**Background**

A national flood-defence authority inspects dykes and canal banks on foot. It wants a battery-powered, four-wheel off-road robot platform to carry survey instruments and its own navigation kit. District crews will drive it by handset and later by their own software. The authority buys by framework tender, about 100 robots a year.

**Goals**

- Carry 80 kg on the deck, with the load's centre of mass up to 150 mm above it.
- Reach 2 m/s on level ground.
- Climb 30° grass banks up to 20 m long with full load, and park on them.
- Climb the 120 mm kerbs of the access ramps.
- Turn round on a 1.4 m wide crest path.
- Stop by an emergency stop to EN ISO 13850. A dead robot must still be pushable.

**Constraints**

- Pass a 900 mm gate. For the van: at most 1,100 mm long, 800 mm high with antennas, and 95 kg without payload.
- Take the authority's 48 V, 30 Ah pack: 300 × 130 × 200 mm plus a top handle, 10 kg. It is charged in place, and comes out with the robot on its wheels.
- Carry the free-issue kit:
  - two satellite antennas, 152 mm across and 63 mm high, 5/8-11 mounts, at least 650 mm apart, with open sky
  - two radio antennas, 250 mm long, on N flange sockets
  - a lidar, 100 mm across and 72 mm high, that sees at least 200° ahead
  - a forward stereo camera, 170 mm wide
  - a computer, 140 × 110 × 52 mm, with a satellite receiver and a radio modem.
- Work in rain, wet grass and mud, with splashes from below but no immersion.
- Crews replace a failed drive with hand tools.
- Price aim: €14,000 each without the free-issue kit. Bidders choose their own processes and suppliers.

**Design reasoning**

**What the dyke asks of each wheel**

I allow 76 kg for the robot with its kit, so 156 kg loaded. On 30° the pull is 156 × 9.81 × 0.5 = 765 N. At a wheel radius of 160 mm that is 122 N m in all, or 31 N m a wheel if shared equally.

It isn't shared equally. With the robot's centre of mass taken at 250 mm and the payload's at 555 mm, the joint centre is at about 406 mm; a payload 30 mm ahead of the middle puts it 15 mm forward. Parked nose down, the lower pair then carries about 94 per cent of the weight: 0.94 × 122 / 2 = 57 N m each.

For side load, one wheel may carry half the weight, 765 N, and skid at a friction of 0.8. That is 612 N at 160 mm, or 98 N m of tilt.

**Turning on a 1.4 m path**

| Option | Result |
|---|---|
| Steered front wheels, 40° lock | The outer wheel's circle is 2 × 570 / sin 40° = 1.77 m; too wide, and it adds steering parts |
| Rubber tracks | Turn on the spot, but need idlers and tensioners |
| Four fixed wheels, sides driven against each other | The tyre corners sweep about 1.19 m; no steering or suspension parts |

I take the third. It scrubs: a loaded turn on paving is estimated at 32 to 50 N m a wheel, still to be tested.

**Four drives across a 900 mm gate**

One motor a side with chains would let the lower wheel use all the torque. But the chains need tensioning, and a failed drive means opening the hull. I use four identical units that slide in through the side walls.

Each reaches 17 + 98 + 132 = 247 mm inward from the wall at 257 mm, so opposed motors leave 20 mm between them. Overall width is 666 + 116 = 782 mm.

- **Motor and gearbox:** 400 W, 1.27 N m, 30:1. At 92 per cent that gives 35 N m rated, and 100 N m at the drives' current limit. 3,600 rpm / 30 = 120 rpm, which is 2.0 m/s.
- **Brake:** 2 N m × 30 = 60 N m at the wheel.
- **Bearings:** two 6205, 40 mm apart. The wheel's centre is 71.5 mm outboard of the inner one, so the outer takes (765 × 71.5 + 97,900) / 40 = 3.8 kN, against 7.8 kN static. The gearbox carries torque only.
- **Hub:** one M10 10.9 bolt at 65 N m clamps it to the axle's shoulder with 38 kN. The joint opens at 265 N m of tilt; a key backs up the friction.

**A closed hull from thin sheet**

A bolted profile frame would need separate panels and seals. Castings need patterns, which 100 a year hardly repay. A welded tub of 1.5 mm steel with 2 mm side walls is frame and enclosure in one, and serves the price aim.

Only the wheel areas need thickness, so an 8 mm doubler sits behind each housing. Making both walls 8 mm instead would add about 12 kg.

Two cross members split the floor into three bays: motors, pack, motors. The electrics lie on trays above the motors. On the floor in line with the pack, the 178 and 204 mm trays would stretch the robot from 973 to 1,355 mm.

**A deck that opens and still carries 80 kg**

The deck is a 3 mm aluminium plate with three windows, one for each tray and one for the pack. Three ribs take the load to the side walls.

With the payload at y = 30, the nearer rib takes 58 per cent, 452 N. The bare rib sees 452 × 514 / 4 = 58 N m over 3 × 32² / 6 = 512 mm³, or 113 MPa against a yield of 193. Over a single rib the same sum gives 197 MPa, but the frame is welded along the rib's top. With even its narrowest bar, 24 mm wide, the two have 887 mm³, which brings it to 114. Beside that weld the metal softens to about 90 MPa, but there they see only 56.

The deck lies on a foam gasket, held by eight screws that float 2.5 mm each way between the two weldments. Each lid has its own 3 mm foam, squeezed to 2 mm by washers.

Lying loose, 80 kg could slide off on a bank. Eight closed M6 press nuts in the front lid, in two rows 120 mm apart, take the payload's screws. At 30° they share 392 N along the deck. Nose up, with the payload's centre 35 mm ahead of the rear row, the front row also holds down (392 × 150 − 680 × 35) / 120 = 292 N, or 73 N a nut. The 3 mm sheet over a nut's 11 mm body shears only at about 12 kN; how far the lid bends under jolts is to be tested.

**Sky, horizon and the 800 mm van**

The satellite antennas stand at opposite ends, 729 mm apart. On top of the computer housing, the radio antennas would reach 405 + 146 + 256 = 807 mm. On its 57 mm shoulders they reach 718 mm. On a 74 mm post the rear satellite antenna would end 30 mm below them, so both posts are 104 mm: the rear one's top is level with the radio antennas, and the front one's stands at 724 mm.

The front antenna needs the top of the sensor housing, so the lidar stands under that housing's overhang. The column behind it hides 120°.

**How the pieces are made**

| Pieces | Material | Process and what it asks |
|---|---|---|
| Hull tub, walls, cross members, hatches, cradle | S355, 1.5 and 2 mm | Laser, bend, weld, powder coat; one thickness per piece |
| Doublers | S355, 8 mm | Laser; M8 threads tapped after welding |
| Bumpers, side bars | S235 tube and plate | Saw, bend, cope, weld |
| Deck, lids, pod, housings | 5052-H32, 1.5 to 4 mm | Laser, bend, weld; the deck's corners are pressed shallow cones |
| Trays | 5052-H32, 3 mm | Laser, anodise; flat |
| Bearing housings, antenna posts | 6061-T6 | Turn; housings also milled |
| Axles, hub washers | 42CrMo4 | Turn; axles also milled and ground |
| Hubs | C45 | Turn, broach, mill |
| Gaskets, mats, pads | Foam | Cut flat |

Apart from the corners' punch and die, no piece needs its own forming tool. Edges that hands meet are broken before coating. On the long bent pieces this is hand brushing, which the shop must not miss.

**Power, leads and the stop**

Bought: wheels, motors, gearboxes, bearings, two dual drives, converters, contactor, fuses, fans and sockets.

Power runs through a 60 A fuse, the main switch and a contactor. Two stop buttons in series open the contactor and close the brakes. One sits on a side pod that ends 368 mm from the centre line, inside the tyres' 391 mm. It is out of reach from the left, so the other sits on the left skirt. Each has a yellow ring round it, since the plate is black and the skirt grey. 24 V on one contact of the accessory socket lifts the brakes for pushing.

A full pack can't take braking energy, so each drive has a 3.3 ohm resistor on the steel floor. The floor sheds only about 210 W for long (an estimate to be tested), so the controller slows long descents.

Leads between the two trays run beside the pack's window, tied to the ribs. Leads to the lids and pack have 300 mm service loops. There are no hoses.

**Building and opening it**

1. Weld and coat the hull, deck, bumpers and housings.
2. Screw on the fan and louvres from inside.
3. Build the drives on the bench, slide them in, bolt each with six M8 screws, and fit the hubs.
4. Fit side bars, wall sockets and resistors; then the deck with the left stop button in its skirt, its side screws driven up through the floor's drain holes.
5. Fit the bumpers; lower in both trays and the pack.
6. Fit the connector plate, the lids with their housings, the wheels and the antennas.

A failed drive comes out sideways once the lid and tray over its bay, its leads, wheel, hub and six screws are off.

**Check against the brief**

| Target | Verdict |
|---|---|
| 80 kg payload | To be tested: 114 MPa of 193 at rest with all of it over one rib, and rough ground adds to that; jolts past 1.6 times the weight need deeper ribs |
| 2 m/s | Met, 2.0 m/s at 3,600 rpm; the motor's limit of 4,000 covers the tyre's squash |
| 30° bank, 20 m | Missed: loaded, it tips nose down at about 34°, which leaves only 4°. To be tested: up to 60 N m on the lower wheels is above the rated 35 and below the peak of 100, and the tyres need a grip of 0.58 on grass; how long motors and drives, rated 10 and 15 A, bear the 17 A is to be worked out |
| Park on 30° | Missed: 57 of 60 N m at 76 kg, and no margin at the estimated 84 kg |
| 120 mm kerb | Missed at a crawl: the rear wheels need a grip of about 1.4, against the 0.8 taken for a skid. Belly clears by about 20 mm, or 16 on the longer wheelbase; up to 90 N m of 100 estimated, to be tested |
| 1.4 m path | Met, 1.19 m; the longer wheelbase needs 1.28 m, which leaves 60 mm a side, to be tested |
| 900 mm gate | Met, 782 mm |
| 1,100 × 800 mm | Met, 973 × 724 mm; 1,093 mm long on the longer wheelbase |
| 95 kg | To be weighed: about 84 kg, and about 87 with the bigger brakes and 120 mm more hull and deck, at some 20 g a millimetre |
| Pack | Fits, 300 × 130 mm through a 356 × 142 mm window; charges in place; lifts out with the robot on its wheels |
| Antennas 650 mm apart, open sky | Met, 729 mm; seen from the rear one's middle, at the height of its rim, the radio antennas rise 27 mm at 174 mm, or 9°, under the 10° that satellite receivers usually leave out |
| Lidar 200° | Met, 240° |
| Camera, computer, receiver, modem, radio antennas | Fit: the computer in a 352 × 195 × 146 mm housing, the 170 mm camera on its arm, the antennas on N sockets. Receiver and modem are drawn at 70 × 50 mm; the authority must give their sizes |
| Rain, mud, splashes | To be tested |
| EN ISO 13850 | Missed: a button on each side stops it, but the handset has no stop; to be assessed once it has |
| Pushing a dead robot | The brakes lift with 24 V, from outside if the pack is flat; the push against four 30:1 gearboxes is to be tested |
| Drive change with hand tools | Met: six M8 screws and the hub's M10, and the 80 mm gearbox passes an 82.5 mm bore |
| 100 a year, €14,000 | Suits the volume; not costed, and the parts list must be priced before release. Thin welded sheet, no steering and four equal drives serve the price |

Weak spots:

- The pieces add up to about 84 kg, 10 per cent over my allowance. At that mass, parking nose down on 30° uses the whole 60 N m. The spring brakes must grow to 2.5 N m, for 75 N m at the wheel; whether the 60 mm motor can take them, with only the 20 mm between opposed motors to lengthen into, is still to be checked.
- Loaded as above, the robot tips nose down at about 34°. It must descend slowly, so the controller holds it to 0.25 m/s on anything steeper than 20°; at 30° and 84 kg that makes 164 × 9.81 × 0.5 × 0.25 = 201 W. A 20 m bank takes 80 s, and those 16 kJ warm the 1.3 kg of resistors by about 14 °C even if the floor sheds nothing. The wheelbase must grow by 120 mm: (345 − 15) / 406 is tan 39°, at 1,093 mm long, with a 1.28 m turn and about 16 mm left under the belly on the kerb. A sudden stop on the way down then pulls up to 2 × 75 / 0.16 = 938 N at the lower wheels, and 156 × 9.81 × cos 30° × 330 / 406 = 1,077 N would tip it; friction in the gearboxes adds to the brakes, so this is to be tested. The trays, deck windows, ribs and leads have to be laid out anew for the longer hull. Neither that wheelbase, nor the bigger brakes, nor the handset's stop, nor the larger wheels that the kerb asks for, are in the model that follows, and all four hold up its release.
- Once the front wheels stand on a 120 mm kerb, its edge meets the rear ones only 40 mm below their axle and bears 78 per cent of the weight. Even on the longer wheelbase that takes a grip of about 1.2. Larger wheels are needed, their size still to be worked out.
- The pack lies under the front lid, so payload and sensor housing come off with the lid first. Whether crews can lift off 80 kg for that is a question for the authority, still open.
- The handset needs a stop of its own, in series with the two buttons, with a receiver to suit. That receiver's size, its contacts and its place on the rear tray are to be worked out.

design.py (build123d, millimetres) builds the pieces and their assembly, and ends with product, the parts list, where each made piece names the folder of its shop programs. Part 1 of 4:

FILE: design.py
"""Four-wheel skid-steer robot platform with its navigation kit: x to the right, y forward, z up."""
import math

from build123d import *


# Stock
THIN, SHEET, PLATE, HEAVY, DOUBLER_T = 1.5, 2, 3, 4, 8
WELD_GAP = 0.2
EDGE_BREAK = 0.3  # cut edges that a hand meets are chamfered, tumbled or brushed before the coat; they are drawn square
CLEAR = {3: 3.4, 4: 4.5, 5: 5.5, 6: 6.6, 8: 9, 10: 11}  # clearance holes
LOOSE = {5: 6.5, 6: 7.5}  # the same, where a screw finds its nut across bends or welds
FOAM_T, FOAM_W, FOAM_GAP, GASKET_STOP = 3, 10, 2, (5.3, 10)  # a washer in the gasket at each screw sets its squeeze
CLINCH = {3: (4.2, 6.3, 1.5), 4: (5.4, 7.9, 2), 5: (6.4, 8.7, 2), 6: (8.7, 11, 4)}  # hole, body, height
CAP_HEAD = {3: (5.5, 2.5), 4: (7, 3), 5: (8.5, 4), 6: (10, 5), 8: (13, 6)}  # head, key
BUTTON_HEAD = {4: (7.6, 2.5), 5: (9.5, 3), 6: (10.5, 4)}

# Wheels
TRACK, WHEELBASE = 666, 570
TYRE_R, TYRE_W, TREAD_DEPTH = 160, 116, 5
TREAD_PITCHES, BLOCK_W, BLOCK_L, BLOCK_GAP, CHEVRON = 30, 30, 12, 4.6, 5
BEAD_R, RIM_W, RIM_R, RIM_OVER = 76.2, 83, 87, 102  # 6 x 3.25 inch rim
VALVE_SEAT, VALVE_LEAN, VALVE_HOLE = (70.1, 0, 19.5), 36.4, 9
VALVE_ANGLES = (245, 105, 200, 30)
WHEEL_PCD, RIM_BORE = 80, 50

# Hull
HULL_X, HULL_Y, HULL_Z, HULL_H = 257, 360, 110, 201  # half width, half length, underside, height
SHELF_Y, HULL_FLANGE = 453, 29
AIR_WINDOW, AIR_WINDOW_Z = (176, 156), 216
CROSS_Y, CROSS_H, CROSS_FLANGE = WHEELBASE - HULL_Y + THIN + WELD_GAP, 143, 26  # each axle lies midway between end wall and cross member
WALL_BORE, DOUBLER_BORE = 83.5, 82.5
DRAIN_HOLE = 20  # in the floor, under each of the deck's side screws and in each motor bay
WEEP_HOLE, WEEP_Z = 5, 123  # drains each hatch into its motor bay
SWITCH_Y, SWITCH_Z, SWITCH_HOLE = 0, 282, 22
INLET_Y, INLET_Z, INLET_HOLE = 70, 282, 20  # charge inlet
OUTLET_Y, OUTLET_HOLE = -70, 16  # accessory outlet: neither socket takes the other's plug

# End hatches
HATCH_X, HATCH_Z, RAKE = 104, 117, 25
LOUVRE, LOUVRE_AT, LOUVRE_WINDOW, LOUVRE_BASE, SLATS = 110, 116, 84, 5, 12
LOUVRE_HOLES = (96, 40)  # within reach of a driver through the air window
FAN, FAN_T, FAN_SCREWS, FAN_BORE, FAN_HUB = 80, 25, 71.5, 76, 35
LUG_AT = 7

# Bumpers and side bars
TUBE, TUBE_WALL, COPE = 21, 1.5, 5.5  # COPE: from a rail's axis to the tips of a coped tube
BUMPER_Y, RAIL_Z, RAIL_PITCH = 476, 265, 72
RAIL_X, RAIL_SWEEP, RAIL_TAIL, RAIL_BEND = 208, 45, 60, 33
SHIM_T = 1
UPRIGHT_X, STAY_L, VENT_HOLE = HATCH_X + SHIM_T + HEAVY + TUBE / 2, 64, 3
BUMPER_PLATE = [(-446, 299), (-446, 252), (-409, 216), (-367, 216), (-367, 299)]  # y, z at the rear
CHEEK_SCREWS = [(-426, 288), (-408, 288)]  # set back to keep their nuts out of the hatch's bend
CHEEK_SCREWS += [(-397, 228), (-379, 228)]
BAR_X, BAR_Z, BAR_L = 373, 198, 156
STRUT_D, STRUT_Y, STRUT_COPE = 16, 38, 8.5
FOOT, FOOT_SCREWS = (150, 58), (126, 38)

# Deck
DECK_X, DECK_Y, DECK_R = 260, 456, 75
DECK_GASKET_T, DECK_GASKET_W, DECK_GAP, DECK_STOP = 3, 10, 2, (10.5, 20)
HULL_TOP = HULL_Z + HULL_H
DECK_Z = HULL_TOP + DECK_GAP
SKIRT_H, DECK_H, BORDER = 69, 87, 54
DECK_FOOT, CORNER_SEAM = 32, SKIRT_H - 2 * SHEET
END_SCREW_X, END_SCREW_Y = 116, 437
SIDE_SCREW_X, SIDE_SCREW_Y = 241, 160
FLOAT_HOLE, DECK_WASHER = 11, (18, 1.6)  # each deck screw floats 2.5 either way between the two weldments
FRAME_INSET, WINDOW_X = BORDER + 0.7, 178
WINDOW_YS = [(-380, -174), (-18, 124), (148, 366)]  # over the rear tray, the pack and the front tray
RIB_YS, RIB_DEPTH = (-140, -48, 136), 32
TIE_XS = (-180, -90, 90, 180)
LID_X, LID_Y, LID_R = 201, 396, 16
REAR_LID_END, FRONT_LID_START, LID_INNER_R = -150, -40, 8  # the deck lies bare between the lids
LID_Z = DECK_Z + DECK_H + FOAM_GAP
TOP_Z = LID_Z + PLATE
REAR_LID_SCREWS = [(s * 193, y) for y in (-383, -160) for s in (-1, 1)]
FRONT_LID_SCREWS = [(s * x, y) for x, y in ((193, -30), (138, -30), (193, 175), (193, 383), (104, 383)) for s in (-1, 1)]
PAYLOAD_NUTS, PAYLOAD_NUT = [(x, y) for y in (-5, 115) for x in (-140, -60, 60, 140)], (14, 9)  # closed M6 press nuts in the front lid: depth, thread
PUCK_D, PUCK_H, PUCK_Z, PUCK_STUD = 45, 16, 34, 12
GASKET_T, GASKET_GAP = 1, 0.8  # under the puck

# Side pod
POD_Y, POD_OUT, POD_TAPER, POD_R = 164, 108, 23, 50
POD_H, POD_SLOPE, POD_UNDER = 50, 18, 13
PANEL_SCREWS = [(x, s * y) for x, y in ((17, 139), (93, 80)) for s in (-1, 1)]
FITTING_X, SOCKET_YS, STOP_Y = 61, (-76, 30, 70), -22
SOCKET_HOLE, SOCKET_FLANGE, SOCKET_SCREWS, STOP_HOLE = 24, 33, 26, 19
POD_CABLE_Z, POD_CABLE_HOLE = 27, 25  # passes an HDMI plug, 20 x 11
SOCKET_TAIL, SOCKET_LEAD_Z, STOP_STROKE = (14, 24), 18, 2.5
LEFT_STOP, STOP_RING = (0, 35), (23, 56, 0.5)  # y and height on the left skirt; bore, outside and thickness of the yellow ground

# Computer housing
BOX_Y, BOX_L, BOX_X, BOX_H = -385, 195, 176, 146
SHOULDER_H, TOWER_X, TOWER_R, BOX_LEAN = 57, 140, 36, 13
FACE_SCREWS = [(s * x, z) for x, z in ((100, 136), (133, 49), (162, 10)) for s in (-1, 1)]
BOX_FOOT, BOX_SCREWS = 26, [(s * 160, y) for y in (30, 160) for s in (-1, 1)]
RADIO_X, RADIO_Y, RADIO_H = 158, -271, 248
REAR_POST_Y, FRONT_POST_Y, COAX_OFFSET = -343, 386, 57
POST_D, POST_H, POST_STUD, POST_PITCH, STUD_L, POST_TAP = 18, 104, 15.875, 2.309, 14, 18  # 5/8-11 UNC survey mount
POST_RELIEF, POST_BACKING, SOCKET_BACKING = (12.6, 4), 70, (29, 60)
COAX_FLANGE, COAX_SCREWS, COAX_HOLE = 25.4, 18.2, 16  # one-inch flange of N and TNC sockets
N_THREAD, TNC_THREAD = (15.875, 1.058), (11.11, 0.907)  # 5/8-24 UNEF, 7/16-28 UNEF
DOME_R, DOME_H, DOME_RIM, DOME_SOCKET, DOME_TURNS = 76, 63, 36, 38, (141, -25)

# Sensor housing
MAST_Y, MAST_X, MAST_L, MAST_H, COLUMN, HEAD_Z = 257, 100, 144, 150, 27, 101
MAST_LID_SCREWS = [(s * 88, y) for y in (12, 132) for s in (-1, 1)]
MAST_SCREWS = [(x, COLUMN / 2) for x in (-82, -50, 50, 82)]
MAST_CABLES, MAST_CABLE_HOLE = [(x, COLUMN / 2) for x in (-20, 20)], 18  # passes a TNC or USB plug
MAST_BACKING, MAST_BACKING_Y = (150, 50), 113
CAMERA, CAMERA_Y, CAMERA_Z, CAMERA_BACK = (166, 24, 30), 447, TOP_Z + 158, 16
CAMERA_SCREWS, ARM_W, ARM_SCREW_Z, CAMERA_CABLE = 40, 60, 124, (-48, 130)
LIDAR_Y, LIDAR_SCREWS, LIDAR_CABLE, LIDAR_CABLE_HOLE = 342, 80, (-85, 342), 20  # passes an M12 plug

# Wheel joint; stations run outward from the hull's wall
SPIGOT_D, SPIGOT_L, FLANGE_D, FLANGE_T, FLANGE_FLATS = 82, 17, 130, 10, 98
HOUSING_D, HOUSING_L, HOUSING_BORE, SHOULDER_BORE = 88, 63, 51.99, 46  # 52 K7
NOSE_D, NOSE_AT = 68, 32
HOUSING_PCD, HOUSING_ANGLES, COUNTERBORE = 110, (0, 40, 140, 180, 220, 320), 11
ORING_ID, ORING_CORD, ORING_GROOVE = 86, 2, (2.8, 1.55)
BEARING_D, BEARING_OD, BEARING_W, BEARING_AT = 25, 52, 15, (-3, 37)  # 6205
CIRCLIP_AT, CIRCLIP_GROOVE, CIRCLIP_SLOT = BEARING_AT[1] + BEARING_W, 55, 2.15  # DIN 472
SPACER_L = BEARING_AT[1] - BEARING_AT[0] - BEARING_W
INNER_SPACER, OUTER_SPACER = (25.2, 31), (46, 51.8)
SEAT_D, SEAL_D, SEAL_W, SEAL_AT, COLLAR_D = 25.01, 35, 7, CIRCLIP_AT + 4, 32  # 25 k6
STUB_D, STUB_END, THREAD_AT, NUT_PITCH, RELIEF_D, RELIEF_W = 19.98, -46, -13.5, 1.5, 22.7, 2.5
LOCKNUT_D, LOCKNUT_W = 38, 9  # KMK 5
HUB_SEAT_D, HUB_AT, AXLE_END, AXLE_TAP = 24.98, 64, 89.5, 21
DRIVE_KEY, HUB_KEY = (28, 6, 6, 3.5, -30), (20, 8, 7, 4, 79.5)  # DIN 6885 A and B: length, width, height, depth, station
HUB_KEY_SEAT = (HUB_KEY[0] + HUB_KEY[1], *HUB_KEY[1:])  # runs out of the axle's end, so that the whole key bears
HUB_WASHER = (10.5, 36, 6)  # bore, outside, thickness
HUB_D, HUB_T, HUB_L, HUB_PILOT, HUB_KEYWAY = 104, 10, 26, 49.6, 15.8
SCALLOP_AT, SCALLOP_R = 57, 28
GEAR_D, GEAR_L, GEAR_PILOT, PILOT_DEPTH, GEAR_PCD, GEAR_SCREW_AT, RATIO = 80, 98, 60, 3.5, 70, 23, 30
MOTOR, MOTOR_PILOT, MOTOR_PCD, MOTOR_SHAFT, MOTOR_FLANGE = 60, 50, 70, 14, 8  # 60 mm servo flange
CLAMP_SEAT = (11.5, 4, -85)  # of the screw across the input hub's slit
STATOR_L, BRAKE_L, ENCODER_L = 72, 34, 26
LEAD_IN = 0.5

# Battery and electronics
BATTERY, PACK_Y, PACK_HANDLE = (300, 130, 200), 53, (130, 20, 34)
PACK_PLAY, PAD_T, PAD_GAP, PAD_L, PAD_X = 1, 6, 4.3, 50, 120
CRADLE_H, CRADLE_LIP, CRADLE_WINDOW, STRAP_Y, STRAP_W, STRAP_SCREW_X = 40, 23, (180, 90), 45, 30, 166
TRAY_X, TRAY_Y, TRAY_Z, REAR_TRAY_L, FRONT_TRAY_L, TRAY_NOTCH = 174, 356, 265, 178, 204, (124, 30)
TRAY_BRACKET, TRAY_SCREW_X, TRAY_SCREW_AT = (24, 26, 34), 163, 16  # width, flange, leg
UNIT_BASE, PLUG_H = 3, 6
# Each unit: case (length, width, height), screw pitches, places (x, y, turn)
DRIVE_X, DRIVE_Y = 86, 254
DRIVE = (150, 96, 40), (162, 70), [(DRIVE_X, -DRIVE_Y, 0), (-DRIVE_X, DRIVE_Y, 180)]
CONVERTER = (58, 54, 24), (70, 0), [(x, 296, 90) for x in (144, 87, 30)]
CONTACTOR = (48, 48, 42), (64, 0), [(-128, -222, -90)]
FUSE = (64, 26, 22), (76, 0), [(-112, 166, 180)]
BRANCH_FUSE = (36, 18, 22), (48, 0), [(-32, 163, 180), (-66, -192, 0), (-66, -214, 0)]  # charge, board, precharge
BUS = (80, 20, 16), (92, 0), [(-70, 192, 0)]
HANDSET = (44, 30, 14), (56, 0), [(-137, -320, 0)]
INERTIAL = (36, 36, 20), (48, 0), [(-137, -284, 0)]
INTERFACE = (70, 36, 22), (82, 0), [(-54, -248, 0)]
RESISTOR = (175, 60, 30), (197, 0), [(x, -130, 0) for x in (110, -110)]
RESISTOR_L, RESISTOR_HOLE, RESISTOR_STUD = 215, 7, (5, 12)
COMPUTER = (140, 110, 52), (152, 80), [(-36, -263, 0)]  # its ports face the cover, and it comes out through the frame behind that
RECEIVER = (70, 50, 22), (82, 0), [(72, -330, 90)]
MODEM = (70, 50, 18), (82, 0), [(124, -330, 90)]
REAR_GROMMETS, REAR_GROMMET_HOLE = [(-69, -362), (-5, -362)], 30
LID_FAN_AT, RETURN_SLOT, RETURN_SLOT_AT = (98, -238), (145, 24), (-134, -278)
BOARD_T, BOARD_LIFT, BOARD_HOLE, BOARD_MARGIN = 1.6, 7, 3.2, 5
POWER_BOARD, POWER_BOARD_AT = (150, 100), (80, 204)
POWER_PLUGS = {"supply": (-52, 40), "24 V": (-24, 40), "12 V": (4, 40), "5 V": (32, 40), "accessory": (-52, -40), "computer": (-33, -40), "lidar": (-20, -40),
               "rear brakes": (-5, -40), "front brakes": (10, -40), "fan": (24, -40), "lid fan": (37, -40), "stop": (53, -40), "coil": (66, -28), "controller": (60, 28), "left stop": (-66, -20)}
CONTROL_BOARD, CONTROL_BOARD_AT = (90, 80), (-53, -313)
CONTROL_PLUGS = {"power": (-24, 32), "front drive": (-6, 32), "battery": (9, 32), "rear drive": (24, 32), "inertial": (-24, -32), "computer": (0, -32), "handset": (22, -32)}

UP = (Align.CENTER, Align.CENTER, Align.MIN)
DOWN = (Align.CENTER, Align.CENTER, Align.MAX)


def sin(degrees):
    return math.sin(math.radians(degrees))


def cos(degrees):
    return math.cos(math.radians(degrees))


def tan(degrees):
    return math.tan(math.radians(degrees))


def grid(x, y):
    """The corners of a centred rectangle; two points if one pitch is 0."""
    return sorted({(i * x / 2 + 0.0, j * y / 2 + 0.0) for i in (-1, 1) for j in (-1, 1)})


def circle_of(pcd, angles=(45, 135, 225, 315)):
    return [(pcd / 2 * cos(a), pcd / 2 * sin(a)) for a in angles]


def both_sides(points):
    """The points, then their mirror images about the second axis, on the way back."""
    return [*points, *[(-p[0], *p[1:]) for p in reversed(points)]]


def outline(points):
    """A sketch through the corners; a third number rounds that corner."""
    with BuildSketch() as sketch:
        with BuildLine():
            Polyline(*[p[:2] for p in points], close=True)
        make_face()
        for p in points:
            if len(p) > 2:
                fillet(sketch.vertices().sort_by_distance((p[0], p[1], 0))[0], p[2])
    return sketch.sketch


def strip(points, t):
    """A section of bent sheet, with the metal to the left of the points. The inside radius is t, or a corner's third number."""
    spots = [Vector(*p[:2]) for p in points]
    ways = [(b - a).normalized() for a, b in zip(spots, spots[1:])]
    near, far = [], []
    for p, spot, before, after in zip(points, spots, [ways[0], *ways], [*ways, ways[-1]]):
        across = spot + Vector(0, 0, 1).cross(before + after) * (t / (1 + before.dot(after)))
        turn, r = before.cross(after).Z, p[2] if len(p) > 2 else t
        radii = [(), ()] if abs(turn) < 1e-9 else [(r + t,), (r,)] if turn > 0 else [(r,), (r + t,)]
        near.append((spot.X, spot.Y, *radii[0]))
        far.append((across.X, across.Y, *radii[1]))
    return outline(near + far[::-1])


def half_section(points):
    """A profile of (radius, height) corners, ready to revolve about z."""
    return Plane.XZ * outline(points)


def ring_section(bore, outside, length, edge):
    a, b = bore / 2, outside / 2
    return half_section([(a + edge, 0), (b - edge, 0), (b, edge), (b, length - edge), (b - edge, length), (a + edge, length), (a, length - edge), (a, edge)])


# ---------------------------------------------------------------- hull

FLOOR_Z = HULL_Z + THIN
SHELF_Z = HULL_TOP - THIN
HATCH_PLACE = Location((0, -HULL_Y - WELD_GAP - THIN * cos(RAKE), HATCH_Z), (90 + RAKE, 0, 0))
END_SCREWS, SIDE_SCREWS = grid(2 * END_SCREW_X, 2 * END_SCREW_Y), grid(2 * SIDE_SCREW_X, 2 * SIDE_SCREW_Y)
DRAINS = SIDE_SCREWS + grid(0, WHEELBASE)


def make_hull_tub():
    """Floor, end walls and the shelves that close the deck's overhang."""
    with BuildPart() as tub:
        extrude(Plane.YZ * strip(both_sides([(-SHELF_Y, HULL_H - THIN), (-HULL_Y, HULL_H - THIN), (-HULL_Y, 0)]), THIN), HULL_X, both=True)
        with BuildSketch():
            RectangleRounded(2 * HULL_X, 2 * SHELF_Y, DECK_R - DECK_X + HULL_X)
            with Locations(*END_SCREWS):
                Circle(FLOAT_HOLE / 2, mode=Mode.SUBTRACT)
            with Locations(*DRAINS):
                Circle(DRAIN_HOLE / 2, mode=Mode.SUBTRACT)
            with Locations(*unit_screws(RESISTOR)):
                Circle(RESISTOR_STUD[0] / 2, mode=Mode.SUBTRACT)
        extrude(amount=HULL_H, mode=Mode.INTERSECT)
        with BuildSketch(Plane.XZ):
            with Locations((0, AIR_WINDOW_Z - HULL_Z)):
                RectangleRounded(*AIR_WINDOW, 12)
            with Locations((0, WEEP_Z - HULL_Z)):
                Circle(WEEP_HOLE / 2)
        extrude(amount=HULL_Y, both=True, mode=Mode.SUBTRACT)
    return tub.part


def make_right_wall():
    """Origin: the outer face, at axle height."""
    low, high = FLOOR_Z - TYRE_R, HULL_TOP - TYRE_R
    with BuildPart() as wall:
        extrude(Plane.XZ * strip([(0, low), (0, high), (-HULL_FLANGE, high)], SHEET), HULL_Y - THIN - WELD_GAP, both=True)
        fillet(wall.edges().filter_by(Axis.X).group_by(Axis.Z)[0], SHEET)
        with BuildSketch(Plane.YZ):
            with Locations(*grid(WHEELBASE, 0)):
                Circle(WALL_BORE / 2)
                with Locations(*circle_of(HOUSING_PCD, HOUSING_ANGLES)):
                    Circle(CLEAR[8] / 2)
            with Locations(*[(y, z + BAR_Z - TYRE_R) for y, z in grid(*FOOT_SCREWS)]):
                Circle(CLINCH[6][0] / 2)
        extrude(amount=-SHEET, mode=Mode.SUBTRACT)
        with Locations((SIDE_SCREW_X - HULL_X, 0, high)), GridLocations(0, 2 * SIDE_SCREW_Y, 1, 2):
            Hole(FLOAT_HOLE / 2, SHEET)
    return wall.part


def make_left_wall():
    with BuildPart() as wall:
        add(make_right_wall())
        with BuildSketch(Plane.YZ):  # main switch, charge and accessory sockets
            with Locations((-SWITCH_Y, SWITCH_Z - TYRE_R)):
                Circle(SWITCH_HOLE / 2 + 0.2)
            for y, hole in ((INLET_Y, INLET_HOLE), (OUTLET_Y, OUTLET_HOLE)):
                with Locations((-y, INLET_Z - TYRE_R)):
                    Circle(hole / 2 + 0.2)
        extrude(amount=-SHEET, mode=Mode.SUBTRACT)
    return wall.part


def make_doubler():
    """Leads a wheel's load into the wall, the end wall, the floor and the cross member."""
    with BuildPart() as doubler:
        with BuildSketch():
            RectangleRounded(WHEELBASE - 2 * CROSS_Y, 2 * (TYRE_R - FLOOR_Z - WELD_GAP), 8)
            Circle(DOUBLER_BORE / 2, mode=Mode.SUBTRACT)
            with Locations(*circle_of(HOUSING_PCD, HOUSING_ANGLES)):
                Circle(4, mode=Mode.SUBTRACT)  # M8
        extrude(amount=DOUBLER_T)
    return doubler.part


def make_cross_member():
    with BuildPart() as member:
        extrude(Plane.YZ * strip([(CROSS_FLANGE, CROSS_H), (0, CROSS_H), (0, 0), (CROSS_FLANGE, 0)], THIN), HULL_X - SHEET - WELD_GAP, both=True)
        with BuildSketch(Plane.XZ):  # windows for the cooling air
            with Locations((0, CROSS_H / 2)), GridLocations(154, 0, 3, 1):
                RectangleRounded(134, 100, 25)
        extrude(amount=-THIN, mode=Mode.SUBTRACT)
    return member.part


def make_end_hatch():
    """Seal-welded all round to the end wall and the shelf: a closed box that carries bumper and lug. Origin: the face's lower edge; y runs up the face."""
    lip, rise = 2 * THIN + 0.2, SHELF_Z - WELD_GAP - HATCH_Z
    back = rise - THIN * sin(RAKE)
    start, end = (lip - THIN) / tan(RAKE), (rise - lip * sin(RAKE)) / cos(RAKE)
    cheek = [(start, 0), (end, 0), (end, -lip), (back * cos(RAKE), -THIN - back * sin(RAKE), 2), (start, -lip)]
    nuts = [(HATCH_PLACE.inverse() * Pos(0, y, z)).position for y, z in CHEEK_SCREWS]
    with BuildPart() as hatch:
        extrude(Plane.XZ * strip(both_sides([(HATCH_X, -end / 2), (HATCH_X, 0)]), THIN), -end)
        extrude(Plane.YZ * outline(cheek), HATCH_X, both=True, mode=Mode.INTERSECT)
        Box(2 * (HATCH_X - lip), back / cos(RAKE), THIN, align=(Align.CENTER, Align.MIN, Align.MAX))  # the face runs on past its bends; the weld fills their reliefs
        with BuildSketch():
            with Locations((0, LOUVRE_AT)):
                Circle(FAN_BORE / 2)
                with GridLocations(FAN_SCREWS, FAN_SCREWS, 2, 2):
                    Circle(CLINCH[4][0] / 2)
                with GridLocations(*LOUVRE_HOLES, 2, 2):
                    Circle(CLEAR[4] / 2)
        extrude(amount=-THIN, mode=Mode.SUBTRACT)
        with BuildSketch(Plane.YZ):
            with Locations(*[(p.Y, p.Z) for p in nuts]):
                Circle(CLINCH[6][0] / 2)
        extrude(amount=HATCH_X, both=True, mode=Mode.SUBTRACT)
    return hatch.part


def make_hatch_lug():
    with BuildPart() as lug:
        extrude(outline([(0, 0), (44, 0), (40, 14, 4), (0, 14, 4)]), PLATE)
        with Locations((14, 7, PLATE)):
            Hole(3.5)
    return lug.part


def make_filter_mat():
    with BuildPart() as mat:
        with BuildSketch():
            Rectangle(LOUVRE_WINDOW, LOUVRE_WINDOW)
            with GridLocations(LOUVRE_WINDOW, LOUVRE_WINDOW, 2, 2):
                RectangleRounded(23, 23, 3, mode=Mode.SUBTRACT)
        extrude(amount=LOUVRE_BASE)
    return mat.part


# ---------------------------------------------------------------- bumpers and side bars

def make_bumper_rail():
    tip = (RAIL_X + RAIL_TAIL * cos(RAIL_SWEEP), RAIL_TAIL * sin(RAIL_SWEEP))
    with BuildPart() as rail:
        with BuildLine() as path:
            FilletPolyline(*both_sides([tip, (RAIL_X, 0)]), radius=RAIL_BEND)
        with BuildSketch(Plane((*tip, 0), x_dir=(0, 0, 1), z_dir=(cos(RAIL_SWEEP), sin(RAIL_SWEEP), 0))):
            Circle(TUBE / 2)
            Circle(TUBE / 2 - TUBE_WALL, mode=Mode.SUBTRACT)
        sweep(path=path.wire())
    return rail.part


def coped_tube(d, start, end, rails):
    """A tube along x, coped for rails that stand along z at the given x."""
    with BuildPart() as tube:
        with BuildSketch(Plane.YZ.offset(start)):
            Circle(d / 2)
            Circle(d / 2 - TUBE_WALL, mode=Mode.SUBTRACT)
        extrude(amount=end - start)
        for x in rails:
            with Locations((x, 0)):
                Cylinder((TUBE + WELD_GAP) / 2, 2 * d, mode=Mode.SUBTRACT)
    return tube.part


def make_bumper_upright():
    with BuildPart() as upright:
        add(coped_tube(TUBE, COPE, RAIL_PITCH - COPE, (0, RAIL_PITCH)))
        with Locations((RAIL_PITCH / 2, 0, TUBE / 2)):
            Hole(VENT_HOLE / 2, TUBE / 2)  # vents the weld
    return upright.part


def make_bumper_stay():
    with BuildPart() as stay:
        add(coped_tube(TUBE, COPE, STAY_L, (0,)))
        Cylinder((TUBE + WELD_GAP) / 2, TUBE, rotation=(90, 0, 0), align=UP, mode=Mode.SUBTRACT)  # the lower tip clears the upright
    return stay.part


def cheek_plate(thickness):
    with BuildPart() as plate:
        extrude(outline([(*corner, 6) for corner in BUMPER_PLATE]), thickness)
        with Locations(*CHEEK_SCREWS):
            Hole(LOOSE[6] / 2)
    return plate.part


def make_bumper_plate():
    """Welded to a stay and screwed to a hatch's cheek."""
    return cheek_plate(HEAVY)


def make_bumper_shim():
    """Fills the play between a bumper's plate and the cheek; the fitter takes one of 0.5 to 2 to suit."""
    return cheek_plate(SHIM_T)


def make_side_bar():
    return coped_tube(TUBE, -BAR_L / 2, BAR_L / 2, ())


def make_side_strut():
    return coped_tube(STRUT_D, STRUT_COPE, BAR_X - HULL_X - HEAVY, (0,))


def make_side_foot():
    with BuildPart() as foot:
        with BuildSketch():
            RectangleRounded(*FOOT, 8)
            with Locations(*grid(*FOOT_SCREWS), *grid(2 * STRUT_Y, 0)):  # screws, and vents under the struts
                Circle(CLEAR[6] / 2, mode=Mode.SUBTRACT)
        extrude(amount=HEAVY)
    return foot.part


# ---------------------------------------------------------------- deck

def deck_rail(half, screw):
    """Foot, skirt and sloping border along y; the skirt faces +x. The foot has a nut at screw and at its mirror image."""
    with BuildPart() as rail:
        extrude(Plane.XZ * strip([(-DECK_FOOT, 0), (0, 0), (0, SKIRT_H), (-BORDER, DECK_H)], SHEET), half - DECK_R, both=True)
        with Locations((screw[0], 0, SHEET)), GridLocations(0, 2 * screw[1], 1, 2):
            Hole(CLINCH[6][0] / 2, SHEET)
    return rail.part


def side_skirt():
    return deck_rail(DECK_Y, (SIDE_SCREW_X - DECK_X, SIDE_SCREW_Y))


def make_left_skirt():
    with BuildPart() as skirt:
        add(side_skirt())
        with BuildSketch(Plane.YZ):  # the second stop button
            with Locations((-LEFT_STOP[0], LEFT_STOP[1])):
                Circle(STOP_HOLE / 2 + 0.15)
        extrude(amount=-SHEET, mode=Mode.SUBTRACT)
    return skirt.part


def make_right_skirt():
    with BuildPart() as skirt:
        add(side_skirt())
        with BuildSketch(Plane.YZ):  # grommets for the pod's cables
            with Locations(*[(y, POD_CABLE_Z) for y in (*SOCKET_YS, STOP_Y)]):
                Circle(POD_CABLE_HOLE / 2)
        extrude(amount=-SHEET, mode=Mode.SUBTRACT)
    return skirt.part


def make_front_skirt():
    return deck_rail(DECK_X, (END_SCREW_Y - DECK_Y, END_SCREW_X))


def make_rear_skirt():
    with BuildPart() as skirt:
        add(make_front_skirt())
        with BuildSketch(Plane.YZ):
            with Locations((0, PUCK_Z)):
                Circle(PUCK_STUD / 2 + 0.25)
        extrude(amount=-SHEET, mode=Mode.SUBTRACT)
    return skirt.part


CORNER_LINE = [(DECK_R, CORNER_SEAM), (DECK_R, SKIRT_H), (DECK_R - BORDER - SHEET, DECK_H + SHEET * (DECK_H - SKIRT_H) / BORDER)]


def make_deck_corner():
    """The border's shallow cone, welded to its rolled skirt and between two rails, and ground flush."""
    with BuildPart() as corner:
        revolve(Plane.XZ * strip(CORNER_LINE, SHEET), Axis.Z, 90)
        Cylinder(DECK_R - BORDER - 0.5, 2 * DECK_H, align=UP, mode=Mode.SUBTRACT)
    return corner.part


def make_corner_skirt():
    with BuildPart() as skirt:
        Cylinder(DECK_R, CORNER_SEAM, 90, align=Align.MIN)
        Hole(DECK_R - SHEET)
    return skirt.part


def make_corner_foot():
    """Closes the deck's foot between two skirts."""
    with BuildPart() as foot:
        Cylinder(DECK_R - SHEET - WELD_GAP / 2, SHEET, 90, align=Align.MIN)
        Hole(DECK_R - DECK_FOOT)
    return foot.part


def make_deck_gasket():
    """Seals the deck's foot all round on the walls' flanges and the shelves."""
    radius = DECK_R - DECK_X + HULL_X
    with BuildPart() as gasket:
        with BuildSketch():
            RectangleRounded(2 * HULL_X, 2 * SHELF_Y, radius)
            RectangleRounded(2 * (HULL_X - DECK_GASKET_W), 2 * (SHELF_Y - DECK_GASKET_W), radius - DECK_GASKET_W, mode=Mode.SUBTRACT)
            with Locations(*END_SCREWS, *SIDE_SCREWS):
                Circle(DECK_STOP[1] / 2 + DECK_GASKET_T)
                Circle(DECK_STOP[1] / 2, mode=Mode.SUBTRACT)
        extrude(amount=DECK_GASKET_T)
    return gasket.part


def deck_windows():
    """The openings through which both trays and the pack lift straight out."""
    with BuildSketch() as windows:
        for a, b in WINDOW_YS:
            with Locations((0, (a + b) / 2)):
                RectangleRounded(2 * WINDOW_X, b - a, 8)
    return windows.sketch


def make_deck_frame():
    with BuildPart() as frame:
        with BuildSketch():
            RectangleRounded(2 * (DECK_X - FRAME_INSET), 2 * (DECK_Y - FRAME_INSET), DECK_R - FRAME_INSET)
            with Locations(*REAR_LID_SCREWS, *FRONT_LID_SCREWS):
                Circle(CLINCH[5][0] / 2, mode=Mode.SUBTRACT)
        extrude(amount=PLATE)
        extrude(deck_windows(), PLATE, mode=Mode.SUBTRACT)
    return frame.part


def make_deck_rib():
    """Carries the payload from the frame's bars down to the hull's walls."""
    out, top, leg = DECK_X - SHEET - WELD_GAP, DECK_H - PLATE, DECK_X - DECK_FOOT
    with BuildPart() as rib:
        extrude(outline(both_sides([(leg - 30, top - RIB_DEPTH, 20), (leg, SHEET), (out - 3, SHEET), (out, SHEET + 3), (out, SKIRT_H - 4), (DECK_X - BORDER, top)])), PLATE)
        with Locations(*[(x, top - RIB_DEPTH + 8) for x in TIE_XS]):  # cable ties carry the harness
            Hole(2.5)
    return rib.part


REAR_LID = both_sides([(LID_X, -LID_Y, LID_R), (LID_X, REAR_LID_END, LID_INNER_R)])
FRONT_LID = both_sides([(LID_X, FRONT_LID_START, LID_INNER_R), (LID_X, LID_Y, LID_R)])


def lid_gasket(corners, screws, bars=()):
    """Soft closed-cell EPDM along the lid's edge, narrow and thick enough to stay squeezed between the screws. bars: from y to y, where it carries the payload."""
    with BuildPart() as gasket:
        with BuildSketch():
            add(outline(corners))
            offset(amount=-FOAM_W, mode=Mode.SUBTRACT)
            with Locations(*screws):
                Circle(GASKET_STOP[1] / 2 + 2 * FOAM_T)
            for a, b in bars:
                with Locations((0, (a + b) / 2)):
                    Rectangle(2 * LID_X, b - a)
            add(outline(corners), mode=Mode.INTERSECT)
        extrude(amount=FOAM_T)
        with Locations(*screws):
            Hole(GASKET_STOP[1] / 2)
    return gasket.part


def make_lid_gasket():
    return lid_gasket(FRONT_LID, FRONT_LID_SCREWS, [(WINDOW_YS[1][1], WINDOW_YS[2][0])])


def make_rear_lid_gasket():
    return lid_gasket(REAR_LID, REAR_LID_SCREWS)


def unit_screws(*units):
    """Where the screws of these bought units stand on their plate."""
    return [(x + u * cos(turn) - v * sin(turn), y + u * sin(turn) + v * cos(turn)) for _, pitches, places in units for x, y, turn in places for u, v in grid(*pitches)]


def make_rear_lid():
    with BuildPart() as lid:
        extrude(outline(REAR_LID), PLATE)
        with Locations(*REAR_LID_SCREWS, *[(x, BOX_Y + y) for x, y in BOX_SCREWS]):
            Hole(CLEAR[5] / 2)
        with Locations(*unit_screws(COMPUTER, RECEIVER, MODEM)):
            Hole(CLINCH[4][0] / 2)
        with Locations(*REAR_GROMMETS):
            Hole(REAR_GROMMET_HOLE / 2)
        with BuildSketch():  # a fan blows the hull's filtered air across the computer and back down a slot
            with Locations(LID_FAN_AT):
                Circle(FAN_BORE / 2)
                with GridLocations(FAN_SCREWS, FAN_SCREWS, 2, 2):
                    Circle(CLINCH[4][0] / 2)
            with Locations(RETURN_SLOT_AT):
                SlotOverall(*RETURN_SLOT, rotation=90)
        extrude(amount=PLATE, mode=Mode.SUBTRACT)
    return lid.part


def make_front_lid():
    with BuildPart() as lid:
        extrude(outline(FRONT_LID), PLATE)
        with Locations(*FRONT_LID_SCREWS, *[(x, MAST_Y + y) for x, y in MAST_SCREWS], *[(x, LIDAR_Y) for x, _ in grid(LIDAR_SCREWS, 0)]):
            Hole(CLEAR[5] / 2)
        with Locations(*[(x, MAST_Y + y) for x, y in MAST_CABLES]):
            Hole(MAST_CABLE_HOLE / 2)
        with Locations(LIDAR_CABLE):
            Hole(LIDAR_CABLE_HOLE / 2)
        with Locations(*PAYLOAD_NUTS):
            Hole(CLINCH[6][0] / 2)
    return lid.part


# ---------------------------------------------------------------- side pod

def pod_plan(inset, root, slope=0):
    """The pod's corners, drawn in by inset, starting root from the skirt, on a plane that falls by slope."""
    corners = [(x / cos(slope), POD_Y - inset / cos(POD_TAPER) - x * tan(POD_TAPER)) for x in (root, POD_OUT - inset)]
    (a, b), (c, d), r = *corners, POD_R - inset
    return [(a, -b), (c, -d, r), (c, d, r), (a, b)]


def make_pod_wall():
    with BuildPart() as wall:
        extrude(strip([(*p[:2], POD_R - THIN) for p in pod_plan(0, THIN * sin(POD_TAPER))], THIN), POD_H + 5, both=True)
        split(bisect_by=Plane((0, 0, POD_H), z_dir=(sin(POD_SLOPE), 0, cos(POD_SLOPE))), keep=Keep.BOTTOM)
        split(bisect_by=Plane((0, 0, 0), z_dir=(sin(POD_UNDER), 0, cos(POD_UNDER))), keep=Keep.TOP)
    return wall.part


def make_pod_top():
    with BuildPart() as top:
        extrude(outline(pod_plan(THIN + 0.1, SHEET * sin(POD_SLOPE), POD_SLOPE)), -SHEET)
        with BuildSketch():
            with Locations((FITTING_X - 6, 0)):
                RectangleRounded(52, 194, 6)
            with Locations(*PANEL_SCREWS):
                Circle(CLINCH[4][0] / 2)
        extrude(amount=-SHEET, mode=Mode.SUBTRACT)
    return top.part


def make_pod_floor():
    with BuildPart() as floor:
        extrude(outline(pod_plan(THIN + 0.1, SHEET * sin(POD_UNDER), POD_UNDER)), -SHEET)
    return floor.part


def make_connector_plate():
    with BuildPart() as plate:
        extrude(outline([p if len(p) > 2 else (*p, 3) for p in pod_plan(4, 3, POD_SLOPE)]), SHEET)
        with Locations(*[(FITTING_X, y) for y in SOCKET_YS]):
            Hole(SOCKET_HOLE / 2)
            with GridLocations(SOCKET_SCREWS, SOCKET_SCREWS, 2, 2):
                Hole(CLINCH[3][0] / 2)
        with Locations((FITTING_X, STOP_Y)):
            Hole(STOP_HOLE / 2 + 0.15)
        with Locations(*PANEL_SCREWS):
            Hole(CLEAR[4] / 2)
    return plate.part


# ---------------------------------------------------------------- computer housing

def box_profile(stretch=1):
    return both_sides([(BOX_X, 0, 2 * THIN), (BOX_X, SHOULDER_H * stretch, 2 * THIN), (TOWER_X, SHOULDER_H * stretch, THIN), (TOWER_X, BOX_H * stretch, TOWER_R)])


def make_computer_shell():
    """Origin: on the lid, in the outer face of the cover."""
    section = both_sides([(BOX_X - BOX_FOOT, 0), (BOX_X, 0), (BOX_X, SHOULDER_H), (TOWER_X, SHOULDER_H), (TOWER_X, BOX_H, TOWER_R - THIN)])
    with BuildPart() as shell:
        extrude(Plane.XZ.offset(-THIN) * strip(section, THIN), -BOX_L)
        split(bisect_by=Plane((0, BOX_L, 0), z_dir=(0, cos(BOX_LEAN), sin(BOX_LEAN))), keep=Keep.BOTTOM)
        with Locations(*BOX_SCREWS):
            Hole(CLINCH[5][0] / 2, THIN)
        with Locations((0, REAR_POST_Y - BOX_Y, BOX_H)):
            Hole(CLEAR[8] / 2, THIN)
        radios = [((s * RADIO_X, RADIO_Y - BOX_Y, SHOULDER_H), CLEAR[3]) for s in (-1, 1)]
        for at, hole in [((0, REAR_POST_Y + COAX_OFFSET - BOX_Y, BOX_H), CLINCH[3][0]), *radios]:
            with Locations(at):
                Hole(COAX_HOLE / 2, THIN)
                with GridLocations(COAX_SCREWS, COAX_SCREWS, 2, 2):
                    Hole(hole / 2, THIN)
    return shell.part


def make_post_backing():
    """Spreads a knock on the rear satellite antenna over the shell's top."""
    with BuildPart() as backing:
        Cylinder(POST_BACKING / 2, HEAVY, align=UP)
        Hole(CLEAR[8] / 2)
    return backing.part


def make_socket_backing():
    """Stiffens the shoulder under a radio antenna, and carries its socket's nuts."""
    with BuildPart() as backing:
        with BuildSketch():
            RectangleRounded(*SOCKET_BACKING, 3)
        extrude(amount=PLATE)
        Hole(COAX_HOLE / 2)
        with GridLocations(COAX_SCREWS, COAX_SCREWS, 2, 2):
            Hole(CLINCH[3][0] / 2)
    return backing.part


def make_shell_front():
    with BuildPart() as front:
        extrude(outline(box_profile(1 / cos(BOX_LEAN))), -THIN)
    return front.part


def make_shell_frame():
    inset, tab = THIN + WELD_GAP / 2, BOX_X - BOX_FOOT - 1
    edge = [(tab, 0), (tab, inset), (BOX_X - inset, inset, THIN), (BOX_X - inset, SHOULDER_H - inset, THIN),
            (TOWER_X - inset, SHOULDER_H - inset, THIN + inset), (TOWER_X - inset, BOX_H - inset, TOWER_R - inset)]
    with BuildPart() as frame:  # carries the cover's nuts
        extrude(outline(both_sides(edge)), -THIN)
        with BuildSketch():
            with Locations((0, 70)):
                RectangleRounded(240, 108, 20)
            with Locations(*FACE_SCREWS):
                Circle(CLINCH[5][0] / 2)
        extrude(amount=-THIN, mode=Mode.SUBTRACT)
    return frame.part


def make_face_cover():
    with BuildPart() as cover:
        extrude(outline(box_profile()), -THIN)
        with Locations(*FACE_SCREWS):
            Hole(CLEAR[5] / 2)
    return cover.part


def make_antenna_post():
    r, stud, neck, start, top = POST_D / 2, POST_STUD / 2, POST_RELIEF[0] / 2, POST_H + POST_RELIEF[1], POST_H + STUD_L
    with BuildPart() as post:
        revolve(half_section([(0, POST_TAP + 5), (3.4, POST_TAP + 3), (3.4, POST_TAP), (4, POST_TAP), (4, 0), (r - LEAD_IN, 0), (r, LEAD_IN), (r, POST_H - LEAD_IN), (r - LEAD_IN, POST_H),
                              (neck, POST_H), (neck, start), (stud, start), (stud, top - 1.5), (stud - 1.5, top), (0, top)]), Axis.Z)
    return post.part


# ---------------------------------------------------------------- sensor housing

MAST_IN = MAST_X - THIN - WELD_GAP / 2


def make_mast_shell():
    """The back and both sides. Origin: on the lid, in the back's outer face."""
    side = [(0, 0), (COLUMN, 0), (COLUMN, HEAD_Z, THIN), (MAST_L, HEAD_Z, 2 * THIN), (MAST_L, MAST_H), (0, MAST_H)]
    with BuildPart() as shell:
        extrude(strip(both_sides([(-MAST_X, MAST_L), (-MAST_X, 0)]), THIN), MAST_H)
        extrude(Plane.YZ * outline(side), MAST_X, both=True, mode=Mode.INTERSECT)
    return shell.part


def make_mast_front():
    with BuildPart() as front:
        extrude(Plane.YZ * strip([(COLUMN, 0), (COLUMN, HEAD_Z), (MAST_L, HEAD_Z), (MAST_L, MAST_H)], THIN), MAST_IN, both=True)
        with BuildSketch(Plane.XZ.offset(-MAST_L)):
            with Locations(*[(x, ARM_SCREW_Z) for x, _ in grid(CAMERA_SCREWS, 0)]):
                Circle(CLINCH[4][0] / 2)
            with Locations(CAMERA_CABLE):
                Circle(MAST_CABLE_HOLE / 2)
        extrude(amount=THIN, mode=Mode.SUBTRACT)
    return front.part


def make_mast_frame():
    with BuildPart() as frame:
        with BuildSketch():
            with Locations((0, MAST_L / 2)):
                RectangleRounded(2 * MAST_IN, MAST_L - 2 * THIN - WELD_GAP, THIN)
                RectangleRounded(156, MAST_L - 10, 8, mode=Mode.SUBTRACT)
            with Locations(*MAST_LID_SCREWS):
                Circle(CLINCH[4][0] / 2, mode=Mode.SUBTRACT)
        extrude(amount=PLATE)
    return frame.part


def make_mast_foot():
    with BuildPart() as foot:
        with BuildSketch():
            with Locations((0, COLUMN / 2)):
                RectangleRounded(2 * MAST_IN, COLUMN - 2 * THIN - WELD_GAP, THIN)
            with Locations(*MAST_SCREWS):
                Circle(CLINCH[5][0] / 2, mode=Mode.SUBTRACT)
            with Locations(*MAST_CABLES):
                Circle(MAST_CABLE_HOLE / 2, mode=Mode.SUBTRACT)
        extrude(amount=PLATE)
    return foot.part


def make_mast_lid():
    with BuildPart() as lid:
        with BuildSketch():
            with Locations((0, MAST_L / 2)):
                RectangleRounded(2 * MAST_X, MAST_L, 2 * THIN)
        extrude(amount=SHEET)
        with Locations(*MAST_LID_SCREWS):
            Hole(CLEAR[4] / 2)
        with Locations((0, FRONT_POST_Y - MAST_Y)):
            Hole(CLEAR[8] / 2)
        with Locations((0, FRONT_POST_Y - COAX_OFFSET - MAST_Y)):
            Hole(COAX_HOLE / 2)
            with GridLocations(COAX_SCREWS, COAX_SCREWS, 2, 2):
                Hole(CLINCH[3][0] / 2)
    return lid.part


def make_mast_backing():
    """Stiffens the lid under the front satellite antenna, within the frame's window."""
    with BuildPart() as backing:
        with BuildSketch():
            with Locations((0, MAST_BACKING_Y)):
                RectangleRounded(*MAST_BACKING, 8)
        extrude(amount=HEAVY)
        with Locations((0, FRONT_POST_Y - MAST_Y)):
            Hole(CLEAR[8] / 2)
    return backing.part


ARM_Z = CAMERA_Z - CAMERA[1] / 2
ARM_REACH = CAMERA_Y + CAMERA_BACK / 2 - MAST_Y - MAST_L


def make_camera_arm():
    """Origin: where its top meets the housing's front."""
    drop = ARM_Z - TOP_Z - ARM_SCREW_Z
    with BuildPart() as arm:
        extrude(Plane.YZ * strip([(ARM_REACH + 14, 0), (0, 0), (0, -drop - 12)], PLATE), ARM_W / 2, both=True)
        with Locations((0, ARM_REACH), Location((0, 0, -drop), (90, 0, 0))), GridLocations(CAMERA_SCREWS, 0, 2, 1):
            Hole(CLEAR[4] / 2, PLATE)
    return arm.part

# ---------------------------------------------------------------- wheel joint

def make_bearing_housing():
    c, bore, spigot, body, nose, flange, pilot = LEAD_IN, HOUSING_BORE / 2, SPIGOT_D / 2, HOUSING_D / 2, NOSE_D / 2, FLANGE_D / 2, GEAR_PILOT / 2
    with BuildPart() as housing:
        revolve(half_section([
            (pilot + c, -SPIGOT_L), (spigot - 1, -SPIGOT_L), (spigot, 1 - SPIGOT_L), (spigot, 0), (flange - c, 0), (flange, c), (flange, FLANGE_T - c), (flange - c, FLANGE_T),
            (body + 2, FLANGE_T), (body, FLANGE_T + 2), (body, NOSE_AT - c), (body - c, NOSE_AT), (nose, NOSE_AT),
            (nose, HOUSING_L - 1), (nose - 1, HOUSING_L), (bore + c, HOUSING_L), (bore, HOUSING_L - 1), (bore, BEARING_AT[0]),
            (SHOULDER_BORE / 2, BEARING_AT[0]), (SHOULDER_BORE / 2, PILOT_DEPTH - SPIGOT_L), (pilot, PILOT_DEPTH - SPIGOT_L), (pilot, c - SPIGOT_L)]), Axis.Z)
        with Locations((0, 0, CIRCLIP_AT)):
            Cylinder(CIRCLIP_GROOVE / 2, CIRCLIP_SLOT, align=UP, mode=Mode.SUBTRACT)
        with BuildSketch():
            Circle(ORING_ID / 2 + ORING_GROOVE[0])
            Circle(ORING_ID / 2, mode=Mode.SUBTRACT)
        extrude(amount=ORING_GROOVE[1], mode=Mode.SUBTRACT)
        Box(2 * FLANGE_D, FLANGE_FLATS, 4 * HOUSING_L, mode=Mode.INTERSECT)
        with Locations(*circle_of(HOUSING_PCD, HOUSING_ANGLES)):
            Hole(CLEAR[8] / 2)
        with Locations(*[(x, y, HOUSING_L) for x, y in circle_of(GEAR_PCD)]):
            CounterBoreHole(CLEAR[6] / 2, COUNTERBORE / 2, HOUSING_L - GEAR_SCREW_AT)
    return housing.part


def make_axle():
    c, stub, seat, land, hub, thread, relief = LEAD_IN, STUB_D / 2, SEAT_D / 2, SEAL_D / 2, HUB_SEAT_D / 2, BEARING_D / 2, BEARING_AT[0]
    with BuildPart() as axle:
        revolve(half_section([
            (0, STUB_END), (stub - 1, STUB_END), (stub, STUB_END + 1), (stub, THREAD_AT), (thread - 1, THREAD_AT), (thread, THREAD_AT + 1), (thread, relief),
            (RELIEF_D / 2, relief), (RELIEF_D / 2, relief + RELIEF_W), (seat, relief + RELIEF_W), (seat, CIRCLIP_AT), (COLLAR_D / 2, CIRCLIP_AT), (land, SEAL_AT),
            (land, HUB_AT), (hub, HUB_AT), (hub, AXLE_END - c), (hub - c, AXLE_END), (5, AXLE_END), (5, AXLE_END - AXLE_TAP), (4.25, AXLE_END - AXLE_TAP),
            (4.25, AXLE_END - AXLE_TAP - 4), (0, AXLE_END - AXLE_TAP - 6.5)]), Axis.Z)
        for (length, width, _, depth, station), d in ((DRIVE_KEY, STUB_D), (HUB_KEY_SEAT, HUB_SEAT_D)):
            with BuildSketch(Plane.YZ.offset(round(d) / 2 - depth)):
                with Locations((0, station)):
                    SlotOverall(length, width, rotation=90)
            extrude(amount=depth, mode=Mode.SUBTRACT)
    return axle.part


def make_hub():
    c, bore, flange, pilot = LEAD_IN, BEARING_D / 2, HUB_D / 2, HUB_PILOT / 2
    with BuildPart() as hub:
        revolve(half_section([(bore + 1, 0), (flange - c, 0), (flange, c), (flange, HUB_T - c), (flange - c, HUB_T), (pilot, HUB_T), (pilot, HUB_L - 1), (pilot - 1, HUB_L),
                              (bore + c, HUB_L), (bore, HUB_L - c), (bore, 1)]), Axis.Z)
        Box(HUB_KEYWAY, HUB_KEY[1], HUB_L, align=(Align.MIN, Align.CENTER, Align.MIN), mode=Mode.SUBTRACT)
        with PolarLocations(SCALLOP_AT, 4):
            Hole(SCALLOP_R)
        with Locations(*circle_of(WHEEL_PCD)):
            Hole(5)  # M10
    return hub.part


def make_hub_washer():
    """Bridges the hub's bore. The bolt, at 65 N m, clamps the hub to the axle's shoulder with 38 kN: 89 N m by friction, and 265 N m of tilt."""
    with BuildPart() as washer:
        revolve(ring_section(*HUB_WASHER, LEAD_IN), Axis.Z)
    return washer.part


def make_inner_spacer():
    with BuildPart() as spacer:
        revolve(ring_section(*INNER_SPACER, SPACER_L, LEAD_IN), Axis.Z)
    return spacer.part


def make_outer_spacer():
    with BuildPart() as spacer:
        revolve(ring_section(*OUTER_SPACER, SPACER_L, LEAD_IN), Axis.Z)
    return spacer.part


# ---------------------------------------------------------------- battery mount, tray and boards

CRADLE_X, CRADLE_Y = BATTERY[0] / 2 + PACK_PLAY + THIN, BATTERY[1] / 2 + PACK_PLAY + THIN
BATTERY_Z = FLOOR_Z + THIN + PAD_GAP
STRAP_Z = BATTERY_Z + BATTERY[2] + PAD_GAP
STRAP_H = STRAP_Z - FLOOR_Z - CRADLE_H
TRAY_UNITS = (DRIVE, CONVERTER, CONTACTOR, FUSE, BRANCH_FUSE, BUS, HANDSET, INERTIAL, INTERFACE)
TRAY_BRACKETS = [(s * TRAY_SCREW_X, y) for y in (THIN - HULL_Y, -CROSS_Y - THIN) for s in (-1, 1)]  # on the end wall and the cross member
TRAY_SCREWS = [(x, y + TRAY_SCREW_AT) for x, y in TRAY_BRACKETS]


def make_pack_cradle():
    relief = 3 * THIN
    with BuildPart() as cradle:
        extrude(Plane.XZ * strip(both_sides([(-CRADLE_X - CRADLE_LIP, CRADLE_H - THIN), (-CRADLE_X, CRADLE_H - THIN), (-CRADLE_X, 0)]), THIN), CRADLE_Y - relief, both=True)
        extrude(Plane.YZ * strip(both_sides([(-CRADLE_Y, CRADLE_H - 8), (-CRADLE_Y, 0)]), THIN), CRADLE_X - relief, both=True)
        with BuildSketch():  # a window, whose edge is welded to the hull's floor
            RectangleRounded(*CRADLE_WINDOW, 15)
        extrude(amount=THIN, mode=Mode.SUBTRACT)
        with GridLocations(2 * STRAP_SCREW_X, 2 * STRAP_Y, 2, 2):
            Hole(CLINCH[6][0] / 2)
    return cradle.part


def make_pack_strap():
    side = BATTERY[0] / 2 + PACK_PLAY
    with BuildPart() as strap:
        extrude(Plane.XZ * strip(both_sides([(-CRADLE_X - CRADLE_LIP, 0), (-side, 0), (-side, STRAP_H)]), SHEET), STRAP_W / 2, both=True)
        with GridLocations(2 * STRAP_SCREW_X, 0, 2, 1):
            Hole(LOOSE[6] / 2)
    return strap.part


def make_pack_pad():
    """Firm foam, under and over the pack beside each leg of a strap."""
    with BuildPart() as pad:
        with BuildSketch():
            RectangleRounded(PAD_L, STRAP_W, 3)
        extrude(amount=PAD_T)
    return pad.part


def board_holes(size, at=(0, 0)):
    return [(at[0] + x, at[1] + y) for x, y in grid(size[0] - 2 * BOARD_MARGIN, size[1] - 2 * BOARD_MARGIN)]


BOARD_SCREWS = board_holes(POWER_BOARD, POWER_BOARD_AT) + board_holes(CONTROL_BOARD, CONTROL_BOARD_AT)


def make_tray_bracket():
    width, flange, leg = TRAY_BRACKET
    with BuildPart() as bracket:
        extrude(Plane.YZ * strip([(flange, 0), (0, 0), (0, -leg)], THIN), width / 2, both=True)
        with Locations((0, TRAY_SCREW_AT)):
            Hole(CLINCH[5][0] / 2)
    return bracket.part


def tray(length, way):
    """A tray as it would lie at the rear, notched for the motors' leads. way is 1 for the rear one, and -1 for the front one, which is turned round."""
    (width, depth), edge = TRAY_NOTCH, -TRAY_Y
    a, b = DRIVE_X - width / 2, DRIVE_X + width / 2
    with BuildPart() as plate:
        extrude(outline([(-TRAY_X, edge, 8), (a, edge, 4), (a, edge + depth, 8), (b, edge + depth, 8), (b, edge, 4), (TRAY_X, edge, 8),
                         (TRAY_X, edge + length, 8), (-TRAY_X, edge + length, 8)]), PLATE, dir=(0, 0, 1))
        with Locations(*TRAY_SCREWS):
            Hole(LOOSE[5] / 2)
        for screws, size in ((unit_screws(*TRAY_UNITS), 4), (BOARD_SCREWS, 3)):
            with Locations(*[(way * x, way * y) for x, y in screws if way * y < 0]):
                Hole(CLINCH[size][0] / 2)
    return plate.part


def make_electronics_tray():
    return tray(REAR_TRAY_L, 1)


def make_front_tray():
    return tray(FRONT_TRAY_L, -1)


def bare_board(size):
    with BuildPart() as board:
        Box(*size, BOARD_T, align=UP)
        with Locations(*board_holes(size)):
            Hole(BOARD_HOLE / 2)
    return board.part


def make_distribution_board():
    return bare_board(POWER_BOARD)


def make_controller_board():
    return bare_board(CONTROL_BOARD)


# ---------------------------------------------------------------- bought: wheels

def tread_block(a, b):
    """The block between a and b across the tread, cut from a zigzag band."""
    knees = [k * BLOCK_W / 2 for k in range(-4, 5)]
    line = [(CHEVRON * (1 - abs(2 * (z / BLOCK_W % 1) - 1)), z) for z in [a, *[k for k in knees if a < k < b], b]]
    return outline([(y - BLOCK_L / 2, z) for y, z in line] + [(y + BLOCK_L / 2, z) for y, z in reversed(line)])


def make_tyre():
    side, bead, base = TYRE_W / 2, RIM_W / 2, TYRE_R - TREAD_DEPTH
    with BuildPart() as blocks:  # one pitch: a row of four, and a row of five between them
        for row, count in enumerate((4, 5)):
            for k in range(count):
                middle = (k - (count - 1) / 2) * BLOCK_W
                plane = Plane.YZ.rotated((0, 0, row * 180 / TREAD_PITCHES)).offset(TYRE_R - 35)
                extrude(plane * tread_block(middle - (BLOCK_W - BLOCK_GAP) / 2, middle + (BLOCK_W - BLOCK_GAP) / 2), 40)
        with BuildSketch(Plane.XZ):
            with BuildLine():
                crown = ThreePointArc((TYRE_R - 7, -42), (TYRE_R, 0), (TYRE_R - 7, 42))
                TangentArc(crown @ 1, (137, side - 2.5), tangent=crown % 1)
                TangentArc(crown @ 0, (137, 2.5 - side), tangent=-(crown % 0))
                Polyline((137, side - 2.5), (135, 51), (146, 37), (base - 2, 0), (146, -37), (135, -51), (137, 2.5 - side))
            make_face()
        revolve(axis=Axis.Z, mode=Mode.INTERSECT)
    pitch = 360 / TREAD_PITCHES
    with BuildPart() as sector:
        with BuildSketch(Plane.XZ):
            with BuildLine():
                crown = ThreePointArc((base - 6.5, -39), (base, 0), (base - 6.5, 39))
                for s in (-1, 1):
                    TangentArc((base - 6.5, s * 39), (133, s * 54.5), tangent=(crown % (s > 0)) * s)
                    Polyline((133, s * 54.5), (123, s * (side - 1)), (122, s * side), (120, s * side), (119, s * (side - 0.8)))  # kerb rib
                    ThreePointArc((119, s * (side - 0.8)), (104, s * 56), (92, s * 52))
                    Polyline((92, s * 52), (89, s * 52), (RIM_R + 0.3, s * 49), (RIM_R + 0.3, s * bead), (BEAD_R + 2.5, s * bead), (BEAD_R, s * (bead - 2.5)), (BEAD_R, s * 32),
                             (90, s * 35), (97, s * 48), (118, s * 52), (133, s * 48), (base - 11, s * 35), (base - 5.5, 0))
            make_face()
        revolve(axis=Axis.Z, revolution_arc=3 * pitch)
        with PolarLocations(0, 2, start_angle=pitch - 1, angular_range=2 * pitch):
            add(blocks.part)
        extrude(Rot(0, 0, pitch) * outline([(0, 0), *circle_of(3 * TYRE_R, (0, pitch))]), TYRE_W, both=True, mode=Mode.INTERSECT)
    skin = sector.faces().filter_by(lambda f: f.bounding_box(optimal=False).size.Z < TYRE_W - 1)  # all but the two cut ends
    return Solid(Shell([face.rotate(Axis.Z, k * pitch) for k in range(TREAD_PITCHES) for face in skin]))
